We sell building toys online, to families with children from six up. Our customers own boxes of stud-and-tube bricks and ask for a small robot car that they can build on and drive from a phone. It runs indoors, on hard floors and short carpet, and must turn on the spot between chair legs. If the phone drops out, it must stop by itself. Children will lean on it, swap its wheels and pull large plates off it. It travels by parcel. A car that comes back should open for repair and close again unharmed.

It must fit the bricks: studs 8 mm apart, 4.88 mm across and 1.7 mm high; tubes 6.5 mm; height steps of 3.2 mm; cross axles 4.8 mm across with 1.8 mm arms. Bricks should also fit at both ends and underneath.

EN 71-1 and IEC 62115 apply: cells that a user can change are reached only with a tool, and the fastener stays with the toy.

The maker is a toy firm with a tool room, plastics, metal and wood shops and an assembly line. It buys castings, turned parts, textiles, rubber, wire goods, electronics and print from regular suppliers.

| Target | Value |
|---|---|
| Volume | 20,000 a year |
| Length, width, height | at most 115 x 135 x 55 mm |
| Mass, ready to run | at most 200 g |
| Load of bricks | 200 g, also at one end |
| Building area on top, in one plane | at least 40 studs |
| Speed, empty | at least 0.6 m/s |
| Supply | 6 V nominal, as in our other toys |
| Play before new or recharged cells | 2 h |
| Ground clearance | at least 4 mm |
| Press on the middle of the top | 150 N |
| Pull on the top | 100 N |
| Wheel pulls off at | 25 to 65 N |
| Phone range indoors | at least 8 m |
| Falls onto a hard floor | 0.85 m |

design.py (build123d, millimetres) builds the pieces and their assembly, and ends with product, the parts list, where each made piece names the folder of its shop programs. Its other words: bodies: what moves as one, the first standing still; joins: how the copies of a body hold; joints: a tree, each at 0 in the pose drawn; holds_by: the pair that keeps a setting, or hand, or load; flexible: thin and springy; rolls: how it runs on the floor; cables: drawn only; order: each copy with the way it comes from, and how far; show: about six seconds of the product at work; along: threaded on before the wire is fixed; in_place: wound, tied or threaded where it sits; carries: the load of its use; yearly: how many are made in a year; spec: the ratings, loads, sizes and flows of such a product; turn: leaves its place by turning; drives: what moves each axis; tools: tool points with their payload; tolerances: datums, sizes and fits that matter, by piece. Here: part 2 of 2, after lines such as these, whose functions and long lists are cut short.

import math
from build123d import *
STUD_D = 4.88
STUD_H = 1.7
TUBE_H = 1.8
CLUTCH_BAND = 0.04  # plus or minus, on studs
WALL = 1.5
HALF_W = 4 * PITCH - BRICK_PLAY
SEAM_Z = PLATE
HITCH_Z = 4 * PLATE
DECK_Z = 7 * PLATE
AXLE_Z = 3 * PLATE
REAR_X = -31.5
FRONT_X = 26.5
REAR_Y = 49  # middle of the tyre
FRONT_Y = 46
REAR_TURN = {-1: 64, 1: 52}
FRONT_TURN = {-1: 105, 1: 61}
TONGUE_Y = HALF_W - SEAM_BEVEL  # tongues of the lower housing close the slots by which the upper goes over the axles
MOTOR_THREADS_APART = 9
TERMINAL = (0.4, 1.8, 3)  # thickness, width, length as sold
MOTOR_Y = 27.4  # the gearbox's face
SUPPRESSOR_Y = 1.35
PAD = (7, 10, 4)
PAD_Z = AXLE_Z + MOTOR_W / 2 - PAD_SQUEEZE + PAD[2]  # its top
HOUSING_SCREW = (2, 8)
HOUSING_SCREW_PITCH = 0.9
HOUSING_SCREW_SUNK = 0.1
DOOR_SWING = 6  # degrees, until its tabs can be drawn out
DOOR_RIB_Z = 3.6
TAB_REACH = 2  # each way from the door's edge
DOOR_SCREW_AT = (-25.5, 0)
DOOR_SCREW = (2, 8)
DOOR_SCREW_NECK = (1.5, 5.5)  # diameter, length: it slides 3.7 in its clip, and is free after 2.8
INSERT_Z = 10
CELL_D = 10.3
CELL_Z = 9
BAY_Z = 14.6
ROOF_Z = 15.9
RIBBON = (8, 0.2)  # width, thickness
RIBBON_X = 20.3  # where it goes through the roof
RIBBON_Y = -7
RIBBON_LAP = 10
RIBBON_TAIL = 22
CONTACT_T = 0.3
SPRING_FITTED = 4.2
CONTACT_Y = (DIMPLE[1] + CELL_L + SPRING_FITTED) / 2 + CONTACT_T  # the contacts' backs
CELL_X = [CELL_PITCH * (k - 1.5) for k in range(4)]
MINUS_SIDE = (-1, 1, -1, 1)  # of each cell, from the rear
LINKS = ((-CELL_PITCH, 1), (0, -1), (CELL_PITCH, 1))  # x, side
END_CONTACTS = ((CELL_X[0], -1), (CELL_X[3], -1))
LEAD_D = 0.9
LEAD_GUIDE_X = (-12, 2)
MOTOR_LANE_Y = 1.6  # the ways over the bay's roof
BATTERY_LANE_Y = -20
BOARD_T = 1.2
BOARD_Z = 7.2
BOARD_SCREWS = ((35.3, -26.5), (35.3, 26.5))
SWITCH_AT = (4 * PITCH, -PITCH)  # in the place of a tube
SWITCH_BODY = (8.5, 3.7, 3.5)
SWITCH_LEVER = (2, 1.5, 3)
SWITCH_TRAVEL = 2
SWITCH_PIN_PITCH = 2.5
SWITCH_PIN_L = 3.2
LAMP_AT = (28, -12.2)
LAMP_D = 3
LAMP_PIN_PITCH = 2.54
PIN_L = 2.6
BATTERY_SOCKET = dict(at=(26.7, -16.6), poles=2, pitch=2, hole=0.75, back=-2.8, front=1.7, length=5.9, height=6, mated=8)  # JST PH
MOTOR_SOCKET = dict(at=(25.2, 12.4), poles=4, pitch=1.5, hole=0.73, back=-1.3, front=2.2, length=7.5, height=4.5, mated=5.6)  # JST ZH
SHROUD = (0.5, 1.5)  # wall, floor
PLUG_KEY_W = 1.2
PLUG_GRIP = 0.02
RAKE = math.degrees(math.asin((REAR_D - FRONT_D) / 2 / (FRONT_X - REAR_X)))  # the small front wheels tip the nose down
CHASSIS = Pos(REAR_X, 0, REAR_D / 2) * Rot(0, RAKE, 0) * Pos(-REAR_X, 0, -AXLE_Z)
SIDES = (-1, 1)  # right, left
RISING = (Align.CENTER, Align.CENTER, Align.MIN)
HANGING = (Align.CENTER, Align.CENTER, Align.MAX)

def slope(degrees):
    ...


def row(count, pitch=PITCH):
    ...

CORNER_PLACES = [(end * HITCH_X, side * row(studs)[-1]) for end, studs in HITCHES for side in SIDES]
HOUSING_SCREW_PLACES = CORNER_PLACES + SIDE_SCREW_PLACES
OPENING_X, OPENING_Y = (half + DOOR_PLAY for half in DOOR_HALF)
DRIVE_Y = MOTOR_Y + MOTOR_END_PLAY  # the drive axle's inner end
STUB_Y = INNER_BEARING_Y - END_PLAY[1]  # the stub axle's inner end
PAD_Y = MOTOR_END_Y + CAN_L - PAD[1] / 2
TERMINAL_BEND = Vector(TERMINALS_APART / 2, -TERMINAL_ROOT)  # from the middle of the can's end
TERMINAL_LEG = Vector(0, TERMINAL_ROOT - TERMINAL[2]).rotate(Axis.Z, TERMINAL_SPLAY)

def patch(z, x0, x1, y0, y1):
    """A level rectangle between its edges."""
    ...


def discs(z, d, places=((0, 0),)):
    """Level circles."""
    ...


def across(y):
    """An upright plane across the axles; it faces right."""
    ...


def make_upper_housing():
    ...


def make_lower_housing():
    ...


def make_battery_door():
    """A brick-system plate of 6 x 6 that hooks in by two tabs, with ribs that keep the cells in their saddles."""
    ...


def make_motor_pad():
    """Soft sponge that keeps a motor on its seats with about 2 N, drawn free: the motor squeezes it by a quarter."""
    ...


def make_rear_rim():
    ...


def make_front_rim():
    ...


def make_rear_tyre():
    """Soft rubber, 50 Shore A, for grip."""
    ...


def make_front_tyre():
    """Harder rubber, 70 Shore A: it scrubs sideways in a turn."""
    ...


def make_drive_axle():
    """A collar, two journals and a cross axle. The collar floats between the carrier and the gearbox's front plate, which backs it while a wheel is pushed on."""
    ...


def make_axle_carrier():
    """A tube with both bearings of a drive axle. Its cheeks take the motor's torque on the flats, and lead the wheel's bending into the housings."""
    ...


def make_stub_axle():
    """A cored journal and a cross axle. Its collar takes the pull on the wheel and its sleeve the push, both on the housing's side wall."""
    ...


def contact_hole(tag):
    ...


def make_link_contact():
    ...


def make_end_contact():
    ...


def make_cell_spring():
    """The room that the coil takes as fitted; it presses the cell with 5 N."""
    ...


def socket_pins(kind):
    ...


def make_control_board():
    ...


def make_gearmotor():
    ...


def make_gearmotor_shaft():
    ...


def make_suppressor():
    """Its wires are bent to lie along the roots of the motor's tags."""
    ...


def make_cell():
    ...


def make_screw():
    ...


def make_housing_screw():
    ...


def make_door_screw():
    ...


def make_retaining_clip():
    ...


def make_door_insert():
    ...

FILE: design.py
def make_pull_ribbon():
    """Stuck on the roof, it runs through it, over the cells and round the last one: a pull on its tail lifts them out."""
    wide, thick = RIBBON
    back, over, corner = CELL_X[0] - CELL_D / 2 - thick, BAY_Z - thick, 0.3 * CELL_D
    with BuildPart() as ribbon:
        with BuildSketch(across(RIBBON_Y)):
            with BuildLine():
                FilletPolyline((RIBBON_X - RIBBON_LAP, ROOF_Z + thick / 2), (RIBBON_X, ROOF_Z + thick / 2), (RIBBON_X, over), (back, over),
                               (back, DOOR_RIB_Z + corner), (back + corner, DOOR_RIB_Z), (back + RIBBON_TAIL, DOOR_RIB_Z), radius=2 * thick)
            trace(line_width=thick)
        extrude(amount=wide / 2, both=True)
    return ribbon.part


def make_switch_body():
    long, wide, high = SWITCH_BODY
    with BuildPart() as body:
        Box(long - 0.4, wide - 0.4, high, align=RISING)  # base
        extrude(patch(0.8, -long / 2, long / 2, -wide / 2, wide / 2), high - 0.8)  # steel frame
        with Locations((0, 0, high)):
            Box(SWITCH_LEVER[0] + SWITCH_TRAVEL + 0.2, SWITCH_LEVER[1] + 0.2, 2, mode=Mode.SUBTRACT)
        with Locations(*[(x, 0, 0) for x in row(3, SWITCH_PIN_PITCH)]):
            Box(0.6, 0.4, SWITCH_PIN_L, align=HANGING)
    return body.part


def make_switch_lever():
    with BuildPart() as lever:
        with Locations((-SWITCH_TRAVEL / 2, 0, SWITCH_BODY[2] - 0.95)):
            Box(SWITCH_LEVER[0], SWITCH_LEVER[1], SWITCH_LEVER[2] + 0.95, align=RISING)
    return lever.part


def make_status_lamp():
    with BuildPart() as lamp:
        Cylinder(LAMP_D / 2, 5.2, align=RISING)
        fillet(lamp.edges().sort_by(Axis.Z)[-1], 1.4)
        Cylinder(LAMP_D / 2 + 0.4, 1, align=RISING)
        with Locations(*[(x, 0, 0) for x in row(2, LAMP_PIN_PITCH)]):
            Box(0.5, 0.5, PIN_L, align=HANGING)
    return lamp.part


def plug_section(kind, z, grip):
    """The inside of a socket's shroud, with the key slot in its front wall."""
    wall = SHROUD[0] - grip
    with BuildSketch(Plane.XY.offset(z)) as sketch:
        with Locations(((kind["back"] + kind["front"]) / 2, 0)):
            Rectangle(kind["front"] - kind["back"] - 2 * wall, kind["length"] - 2 * wall)
        Rectangle(kind["front"], PLUG_KEY_W, align=(Align.MIN, Align.CENTER))
    return sketch.sketch


def socket(kind):
    with BuildPart() as shroud:
        extrude(patch(0, kind["back"], kind["front"], -kind["length"] / 2, kind["length"] / 2), kind["height"])
        extrude(plug_section(kind, SHROUD[1], 0), kind["height"], mode=Mode.SUBTRACT)
        extrude(discs(-PIN_L, 0.5, [(0, y) for y in row(kind["poles"], kind["pitch"])]), PIN_L + kind["height"] - 0.5)
    return shroud.part


def plug(kind):
    with BuildPart() as housing:
        extrude(plug_section(kind, SHROUD[1], PLUG_GRIP), kind["height"] - SHROUD[1])
        extrude(patch(kind["height"], kind["back"], kind["front"], -kind["length"] / 2, kind["length"] / 2), kind["mated"] - kind["height"])
        extrude(discs(0, 0.5, [(0, y) for y in row(kind["poles"], kind["pitch"])]), kind["height"], mode=Mode.SUBTRACT)
    return housing.part


def make_battery_socket():
    return socket(BATTERY_SOCKET)


def make_battery_plug():
    return plug(BATTERY_SOCKET)


def make_motor_socket():
    return socket(MOTOR_SOCKET)


def make_motor_plug():
    return plug(MOTOR_SOCKET)


# Places

def on_axle(x, side, y, turn=0):
    """On an axle, with z pointing outward."""
    return CHASSIS * Pos(x, side * y, AXLE_Z) * Rot(-90 * side, 0, 0) * Rot(0, 0, turn)


def on_bay_wall(x, side, z=BAY_Z, inward=0):
    """On an end wall of the bay, with z pointing inward."""
    return CHASSIS * Plane((x, side * (CONTACT_Y - inward), z), (side, 0, 0), (0, -side, 0)).location


def on_board(x, y):
    return CHASSIS * Pos(x, y, BOARD_Z + BOARD_T)


def from_below(x, y, z):
    return CHASSIS * Pos(x, y, z) * Rot(180, 0, 0)


def point(x, y, z):
    return [round(v, 3) for v in (CHASSIS * Pos(x, y, z)).position]


def way(x, y, z):
    return [round(v, 5) for v in (Rot(0, RAKE, 0) * Pos(x, y, z)).position]


def lead(colour, *stations):
    return {"d": LEAD_D, "finish": f"{colour} plastic", "through": [["chassis", point(*at), way(*heading)] for at, heading in stations]}


def motor_lead(pole, side, up):
    """From a motor's terminal, up between the motors and through the guides on the bay's roof to its plug."""
    pin_x, pin_y = socket_pins(MOTOR_SOCKET)[pole]
    plug_z, y, bend = BOARD_Z + BOARD_T + MOTOR_SOCKET["mated"], side * MOTOR_LANE_Y, 3.5 * LEAD_D
    z, terminal_z = ROOF_Z + LEAD_D * (1.2 + 0.55 * up), AXLE_Z + up * (TERMINAL_BEND + TERMINAL_LEG / 2).X
    rise = [((REAR_X, y, terminal_z), (0, 0, 1))] if up > 0 else [
        ((REAR_X + TERMINAL[1] / 2, y, terminal_z), (0.45, 0, 0.9)), ((REAR_X + 1.9, y, AXLE_Z), (0, 0, 1)), ((REAR_X + 1.9, y, z - bend), (0, 0, 1))]
    return lead("red" if up > 0 else "black", *rise,
                ((REAR_X + 5.2, y, z), (1, 0, 0)),
                *[((x, y, z), (1, 0, 0)) for x in LEAD_GUIDE_X],
                ((LEAD_GUIDE_X[-1] + 2, y, z), (1, 0, 0)),
                ((pin_x - bend, pin_y, plug_z + bend), (1, 0, 0)),
                ((pin_x, pin_y, plug_z), (0, 0, -1)))


def battery_leads():
    """From the tags over the bay's roof to their plug; the black one is guided well clear of the plus tag."""
    (pin_x, minus_y), (_, plus_y) = socket_pins(BATTERY_SOCKET)
    plug_z, tag_y, tag_z = BOARD_Z + BOARD_T + BATTERY_SOCKET["mated"], CONTACT_T - CONTACT_Y, BAY_Z + contact_hole(True)[1]
    z, bend = ROOF_Z + LEAD_D, 3.3 * LEAD_D
    return [lead("black", ((CELL_X[0], tag_y, tag_z), (0, 1, 0)), *[((x, BATTERY_LANE_Y, z), (1, 0, 0)) for x in LEAD_GUIDE_X],
                 ((CELL_X[3], BATTERY_LANE_Y + 1, z), (1, 0.1, 0)), ((pin_x - bend, minus_y, plug_z + bend), (1, 0.1, 0)), ((pin_x, minus_y, plug_z), (0, 0, -1))),
            lead("red", ((CELL_X[3], tag_y, tag_z), (0.3, 1, 0.3)), ((20, -20, 19.6), (0.8, 0.7, 0.15)),
                 ((pin_x - bend, plus_y - 1, plug_z + bend + 0.7), (1, 0.6, 0)), ((pin_x, plus_y, plug_z), (0, 0, -1)))]


if __name__ == "__main__":
    rear_rim, front_rim, rear_tyre, front_tyre = make_rear_rim(), make_front_rim(), make_rear_tyre(), make_front_tyre()
    drive_axle, stub_axle, carrier = make_drive_axle(), make_stub_axle(), make_axle_carrier()
    motor, shaft, suppressor, pad = make_gearmotor(), make_gearmotor_shaft(), make_suppressor(), make_motor_pad()
    link, end_contact, spring, cell, screw = make_link_contact(), make_end_contact(), make_cell_spring(), make_cell(), make_screw()
    housing_screw = make_housing_screw()
    assembly = Compound(children=[
        CHASSIS * make_lower_housing(),  # Lower housing-1
        CHASSIS * make_upper_housing(),  # Upper housing-1
        CHASSIS * make_battery_door(),  # Battery door-1
        *[on_axle(REAR_X, side, REAR_Y, REAR_TURN[side]) * rear_rim for side in SIDES],  # Rear rim
        *[on_axle(REAR_X, side, REAR_Y, 90 * side + RAKE * -side) * rear_tyre for side in SIDES],  # Rear tyre
        *[on_axle(FRONT_X, side, FRONT_Y, FRONT_TURN[side]) * front_rim for side in SIDES],  # Front rim
        *[on_axle(FRONT_X, side, FRONT_Y, 90 * side + RAKE * -side) * front_tyre for side in SIDES],  # Front tyre
        *[on_axle(REAR_X, side, DRIVE_Y, REAR_TURN[side]) * drive_axle for side in SIDES],  # Drive axle
        *[on_axle(FRONT_X, side, STUB_Y, FRONT_TURN[side]) * stub_axle for side in SIDES],  # Stub axle
        *[on_axle(REAR_X, side, DRIVE_Y, 90 + 90 * side) * carrier for side in SIDES],  # Axle carrier
        *[on_axle(REAR_X, side, MOTOR_Y, 90) * motor for side in SIDES],  # Gearmotor
        *[on_axle(REAR_X, side, MOTOR_Y, REAR_TURN[side]) * shaft for side in SIDES],  # Gearmotor shaft
        *[on_axle(REAR_X, side, SUPPRESSOR_Y, 90) * suppressor for side in SIDES],  # Suppression capacitor
        *[CHASSIS * Pos(REAR_X, side * PAD_Y, PAD_Z - PAD[2]) * pad for side in SIDES],  # Motor pad
        *[on_bay_wall(x, side) * link for x, side in LINKS],  # Link contact
        *[on_bay_wall(x, side) * end_contact for x, side in END_CONTACTS],  # End contact
        *[on_bay_wall(x, side, CELL_Z, CONTACT_T) * spring for x, side in zip(CELL_X, MINUS_SIDE)],  # Cell spring
        *[on_bay_wall(x, side, CELL_Z, CONTACT_T + SPRING_FITTED) * cell for x, side in zip(CELL_X, MINUS_SIDE)],  # Battery cell
        CHASSIS * make_pull_ribbon(),  # Pull ribbon-1
        CHASSIS * Pos(0, 0, BOARD_Z) * make_control_board(),  # Control board-1
        from_below(*SWITCH_AT, BOARD_Z) * make_switch_body(),  # Power switch-1
        from_below(*SWITCH_AT, BOARD_Z) * make_switch_lever(),  # Power switch lever-1
        from_below(*LAMP_AT, BOARD_Z) * make_status_lamp(),  # Status lamp-1
        on_board(*BATTERY_SOCKET["at"]) * make_battery_socket(),  # Battery socket-1
        on_board(*BATTERY_SOCKET["at"]) * make_battery_plug(),  # Battery plug-1
        on_board(*MOTOR_SOCKET["at"]) * make_motor_socket(),  # Motor socket-1
        on_board(*MOTOR_SOCKET["at"]) * make_motor_plug(),  # Motor plug-1
        *[on_board(x, y) * screw for x, y in BOARD_SCREWS],  # Screw
        *[from_below(x, y, TUBE_H + HOUSING_SCREW_SUNK) * housing_screw for x, y in HOUSING_SCREW_PLACES],  # Housing screw
        CHASSIS * Pos(*DOOR_SCREW_AT, INSERT_Z) * make_door_insert(),  # Door insert-1
        from_below(*DOOR_SCREW_AT, TUBE_H) * make_door_screw(),  # Door screw-1
        CHASSIS * Pos(*DOOR_SCREW_AT, SEAM_Z) * make_retaining_clip(),  # Retaining clip-1
    ])

GREY, ORANGE = "#8b8d8f plastic", "#f04a12 plastic"
GEARMOTOR = "micro metal gear motor N20, 6 V, 300 rpm"
SWITCH = "slide switch SPDT, 8.5 x 3.7, 2 mm travel, lever 3"
NAMED_SIDES = ((1, -1, "right"), (2, 1, "left"))  # copy, side, name
SPRUNG_CONTACTS = ("End contact-1", "Link contact-1", "Link contact-2", "Link contact-3")  # at each cell's minus end
ABOVE, BELOW = way(0, 0, 1), way(0, 0, -1)

product = {
    "name": "App-controlled brick-compatible toy robot car",
    "yearly": 20000,
    "pieces": {
        "Lower housing": {"folder": "lower_housing", "material": "ABS", "finish": GREY},
        "Upper housing": {"folder": "upper_housing", "material": "ABS", "finish": GREY},
        "Battery door": {"folder": "battery_door", "material": "ABS", "finish": GREY},
        "Rear rim": {"folder": "rear_rim", "material": "ABS", "finish": ORANGE},
        "Front rim": {"folder": "front_rim", "material": "ABS", "finish": ORANGE},
        "Rear tyre": {"folder": "rear_tyre", "material": "rubber NR", "finish": "black rubber"},
        "Front tyre": {"folder": "front_tyre", "material": "rubber NR", "finish": "black rubber"},
        "Drive axle": {"folder": "drive_axle", "material": "acetal (POM)", "finish": "black plastic"},
        "Stub axle": {"folder": "stub_axle", "material": "acetal (POM)", "finish": "black plastic"},
        "Axle carrier": {"folder": "axle_carrier", "material": "ABS", "finish": "black plastic"},
        "Motor pad": {"folder": "motor_pad", "material": "foam", "finish": "black foam"},
        "Link contact": {"folder": "link_contact", "material": "steel DC01", "finish": "nickel"},
        "End contact": {"folder": "end_contact", "material": "steel DC01", "finish": "nickel"},
        "Cell spring": {"folder": "cell_spring", "material": "spring steel", "finish": "nickel"},
        "Control board": {"folder": "control_board", "material": "FR4", "finish": "green"},
        "Gearmotor": {"bought": GEARMOTOR, "material": "steel", "finish": "zinc steel", "grams": 8.5,
                      "threads": [{"male": False, "d": 1.6, "pitch": 0.35, "from": [x, 0, 0], "to": [x, 0, -1.5]} for x in row(2, MOTOR_THREADS_APART)]},
        "Gearmotor shaft": {"bought": GEARMOTOR, "material": "steel", "finish": "steel", "grams": 1.5},
        "Suppression capacitor": {"bought": "axial ceramic capacitor 100 nF 50 V", "material": "ceramic", "finish": "#d8a838 plastic", "grams": 0.1},
        "Battery cell": {"bought": "CELL AAA", "grams": 11.5},  # alkaline, 1.5 V, 1 Ah
        "Power switch": {"bought": SWITCH, "material": "zinc steel", "finish": "zinc steel", "grams": 0.24},
        "Power switch lever": {"bought": SWITCH, "material": "pom", "finish": "black plastic", "grams": 0.04},
        "Status lamp": {"bought": "green LED 3 mm, 2 V 20 mA", "material": "epoxy", "finish": "#40c050 plastic", "grams": 0.1},
        "Battery socket": {"bought": "JST PH header B2B-PH-K, 2 poles, 2 A", "material": "PA6", "finish": "white plastic", "grams": 0.15},
        "Battery plug": {"bought": "JST PH plug PHR-2 with crimp contacts, 2 A", "material": "PA6", "finish": "white plastic", "grams": 0.15},
        "Motor socket": {"bought": "JST ZH header B4B-ZR, 4 poles, 1 A", "material": "PA6", "finish": "white plastic", "grams": 0.15},
        "Motor plug": {"bought": "JST ZH plug ZHR-4 with crimp contacts, 1 A", "material": "PA6", "finish": "white plastic", "grams": 0.15},
        "Screw": {"bought": "TAPPING 2.2x6"},
        "Housing screw": {"bought": "countersunk thread-forming screw for plastics 2 x 8, cross recess", "material": "steel", "finish": "zinc steel", "grams": 0.18,
                          "threads": [{"male": True, "d": HOUSING_SCREW[0], "pitch": -HOUSING_SCREW_PITCH, "from": [0, 0, -1], "to": [0, 0, -HOUSING_SCREW[1]]}]},
        "Door screw": {"bought": "captive pan head screw M2 x 8, neck 1.5, cross recess", "material": "steel", "finish": "zinc steel", "grams": 0.25,
                       "threads": [{"male": True, "d": DOOR_SCREW[0], "pitch": 0.4, "from": [0, 0, -DOOR_SCREW_NECK[1]], "to": [0, 0, -DOOR_SCREW[1]]}]},
        "Retaining clip": {"bought": "DIN6799 1.5"},
        "Door insert": {"bought": "INSERT M2x3"},
        "Pull ribbon": {"bought": "polyester satin ribbon 8 x 0.2, cut to length", "material": "fabric", "finish": "black fabric", "grams": 0.1, "flexible": True},
    },
    "bodies": {
        "chassis": ["Lower housing-1"],
        **{f"{name} rear wheel": [f"{piece}-{k}" for piece in ("Gearmotor shaft", "Drive axle", "Rear rim", "Rear tyre")] for k, _, name in NAMED_SIDES},
        **{f"{name} front wheel": [f"{piece}-{k}" for piece in ("Stub axle", "Front rim", "Front tyre")] for k, _, name in NAMED_SIDES},
        "switch lever": ["Power switch lever-1"],
    },
    "joins": [
        ["Door insert-1", "Lower housing-1", "press"],  # knurled, and melted in with a hot punch
        *[[f"{a}-{k}", f"{b}-{k}", "press"] for k in (1, 2) for a, b in (("Drive axle", "Rear rim"), ("Stub axle", "Front rim"))],  # the crosses carry the torque; the wheels pull off by hand
        *[[f"{end} rim-{k}", f"{end} tyre-{k}", "press"] for end in ("Rear", "Front") for k in (1, 2)],  # stretched over the rim's ridge
        ["Pull ribbon-1", "Lower housing-1", "glue"],
        ["Retaining clip-1", "Door screw-1", "snap"],  # sprung onto the neck, along which it can slide
        *[[f"Suppression capacitor-{k}", f"Gearmotor-{k}", "solder"] for k in (1, 2)],
        *[[f"Motor pad-{k}", "Upper housing-1", "glue"] for k in (1, 2)],  # self-adhesive
        *[[copy, "Lower housing-1", "press"] for copy in (*SPRUNG_CONTACTS, "End contact-2")],  # barbed; the door backs them
        *[[f"Cell spring-{k}", copy, "solder"] for k, copy in enumerate(SPRUNG_CONTACTS, 1)],
        *[[f"{piece}-1", "Control board-1", "solder"] for piece in ("Power switch", "Status lamp", "Battery socket", "Motor socket")],
        *[[f"{kind} plug-1", f"{kind} socket-1", "press"] for kind in ("Battery", "Motor")],  # held by their contacts and a friction catch
    ],
    "joints": [
        *[{"name": f"{name} {end} wheel", "type": "hinge", "on": "chassis", "moves": f"{name} {end} wheel", "at": point(x, side * TONGUE_Y, AXLE_Z), "axis": [0, 1, 0]}
          for end, x in (("rear", REAR_X), ("front", FRONT_X)) for _, side, name in NAMED_SIDES],
        {"name": "power switch", "type": "slide", "on": "chassis", "moves": "switch lever", "at": point(*SWITCH_AT, BOARD_Z - SWITCH_BODY[2]), "axis": way(1, 0, 0),
         "range": [0, SWITCH_TRAVEL], "holds_by": ["Power switch lever-1", "Power switch-1"]},
    ],
    "drives": [{"joint": f"{name} rear wheel", "by": [f"Gearmotor-{k}", f"Gearmotor shaft-{k}"], "rated": 0.01, "peak": 0.04, "speed": 300 * 360 / 60, "brake": False}
               for k, _, name in NAMED_SIDES],
    "rolls": {"along": [1, 0, 0], "wheels": [[f"{name} {end.lower()} wheel", f"{end} tyre-{k}"] for end in ("Rear", "Front") for k, _, name in NAMED_SIDES]},
    "tools": [{"on": "Upper housing-1", "at": point(0, 0, DECK_Z), "payload_kg": 0.2}],
    "carries": [{"on": ["Upper housing-1"], "newtons": 2}],
    # Rails: 6 V from four AAA alkaline cells (1 Ah), 0.3 A running and 0.8 A with both motors stalled, by the battery leads to J1, then through
    #        fuse F1, Q1 (against reversed cells), Q14 (on and off) and Q15 (watchdog) to two bridges of MOSFETs; 3.3 V, 20 mA from U2 for the Bluetooth controller U1.
    #        The power switch (0.5 A) works the gates of Q1 and Q14 (4 A), and carries 0.6 mA.
    #        D2 clamps the 6 V rail at about 9 V when the car is pushed and its motors generate.
    # Right motor: bridge Q2, Q3, Q6, Q7 (1.4 A), J2 poles 1 and 2, the right guides. Left motor: bridge Q4, Q5, Q8, Q9, J2 poles 3 and 4, the left guides.
    # The shunt R4 under the bridges tells U1 of a stall: after 1 s at over 0.25 A that motor rests for 10 s.
    # Watchdog: Q15 (4 A) feeds both bridges only while pulses from U1's main loop, not from a timer, keep it on through a capacitor and two diodes;
    #           it is off within 0.5 s of the last pulse.
    # Lost link: after 0.5 s without a message from the phone, U1 brings both motors to rest.
    # The leads are soldered to the motors before these go in, and to the tags in place. The status lamp and the switch hang under the board.
    # There is no holding brake, encoder or stop button: a bridge brings its motor to speed and to rest over 1 s, then shorts it, and the switch cuts the drives.
    "cables": [motor_lead(0, -1, -1), motor_lead(1, -1, 1), motor_lead(2, 1, -1), motor_lead(3, 1, 1), *battery_leads()],
    "order": [
        {"put": ["Lower housing-1"]},
        *[step for k, copy in enumerate(SPRUNG_CONTACTS, 1) for step in (
            {"group": f"contact {k}", "steps": [{"put": [copy]}, {"put": [f"Cell spring-{k}"], "from": [0, -MINUS_SIDE[k - 1], 0], "travel": 8}]},
            {"put": [f"@contact {k}"], "from": BELOW, "travel": 22})],
        {"put": ["End contact-2"], "from": BELOW, "travel": 22},
        {"put": ["Pull ribbon-1"], "in_place": "threaded"},
        {"put": ["Door insert-1"], "from": ABOVE, "travel": 15},
        *[step for k, side, name in NAMED_SIDES for step in (
            {"group": f"{name} drive", "steps": [
                {"put": [f"Gearmotor-{k}", f"Gearmotor shaft-{k}"]},
                {"put": [f"Suppression capacitor-{k}"], "from": [0, -side, 0], "travel": 6},
                {"put": [f"Drive axle-{k}"], "from": [0, side, 0], "travel": 14},
                {"put": [f"Axle carrier-{k}"], "from": [0, side, 0], "travel": 55}]},
            {"put": [f"@{name} drive"], "from": ABOVE, "travel": 20})],
        {"group": "board", "steps": [
            {"put": ["Control board-1"]},
            {"put": ["Power switch-1", "Power switch lever-1"], "from": BELOW, "travel": 8},
            {"put": ["Status lamp-1"], "from": BELOW, "travel": 8},
            {"put": ["Battery socket-1", "Motor socket-1"], "from": ABOVE, "travel": 8}]},
        {"put": ["@board"], "from": ABOVE, "travel": 22},
        {"put": ["Screw-1", "Screw-2"], "from": ABOVE, "travel": 20},
        {"put": ["Stub axle-1", "Stub axle-2"], "from": ABOVE, "travel": 20},
        {"put": ["Battery plug-1", "Motor plug-1"], "from": ABOVE, "travel": 15},
        {"group": "cover", "steps": [{"put": ["Upper housing-1"]}, {"put": ["Motor pad-1", "Motor pad-2"], "from": BELOW, "travel": 20}]},
        {"put": ["@cover"], "from": ABOVE, "travel": 25},
        {"put": [f"Housing screw-{k}" for k, _ in enumerate(HOUSING_SCREW_PLACES, 1)], "from": BELOW, "travel": 12},
        {"put": [f"Battery cell-{k}" for k in range(1, 5)], "from": BELOW, "travel": 20},
        {"group": "door", "steps": [
            {"put": ["Battery door-1"]},
            {"put": ["Door screw-1"], "from": BELOW, "travel": 10},
            {"put": ["Retaining clip-1"], "from": way(-1, 0, 0), "travel": 6}]},
        {"put": ["@door"], "turn": {"at": point(OPENING_X, 0, SEAM_Z), "axis": [0, -1, 0], "angle": DOOR_SWING},
         "path": [way(-TAB_REACH, 0, -TAB_REACH * slope(DOOR_SWING)), way(0, 0, -15)]},
        *[step for end in ("Rear", "Front") for k, side, name in NAMED_SIDES for step in (
            {"group": f"{name} {end.lower()} wheel", "steps": [{"put": [f"{end} rim-{k}"]}, {"put": [f"{end} tyre-{k}"], "from": [0, side, 0], "travel": 25}]},
            {"put": [f"@{name} {end.lower()} wheel"], "from": [0, side, 0], "travel": 30})],
    ],
    "show": [
        {"move": {"roll": 200}, "seconds": 2},
        {"move": {"roll": -80}, "seconds": 2.5},
        {"move": {"roll": 0}, "seconds": 1.5},
    ],
    "tolerances": {
        housing: {"datums": [[0, HALF_W - WALL / 2, SEAM_Z]], "features": [{"at": [x + STUD_D / 2, y, z + STUD_H / 2], "size": [-CLUTCH_BAND, CLUTCH_BAND]} for x, y in CORNER_PLACES]}
        for housing, z in (("Lower housing", SEAM_Z), ("Upper housing", HITCH_Z))},
    "spec": {"grams": 170, "volts": 6, "run_hours": 2, "size": [104, 118, 49.5], "use": "toy",
             "loads": [{"on": "Upper housing-1", "newtons": 150, "at": point(0, 0, DECK_Z)},  # a child leans on the deck
                       {"on": "Upper housing-1", "newtons": 100, "way": ABOVE, "at": point(0, 0, DECK_Z)}]},  # a large plate is pulled off it
}
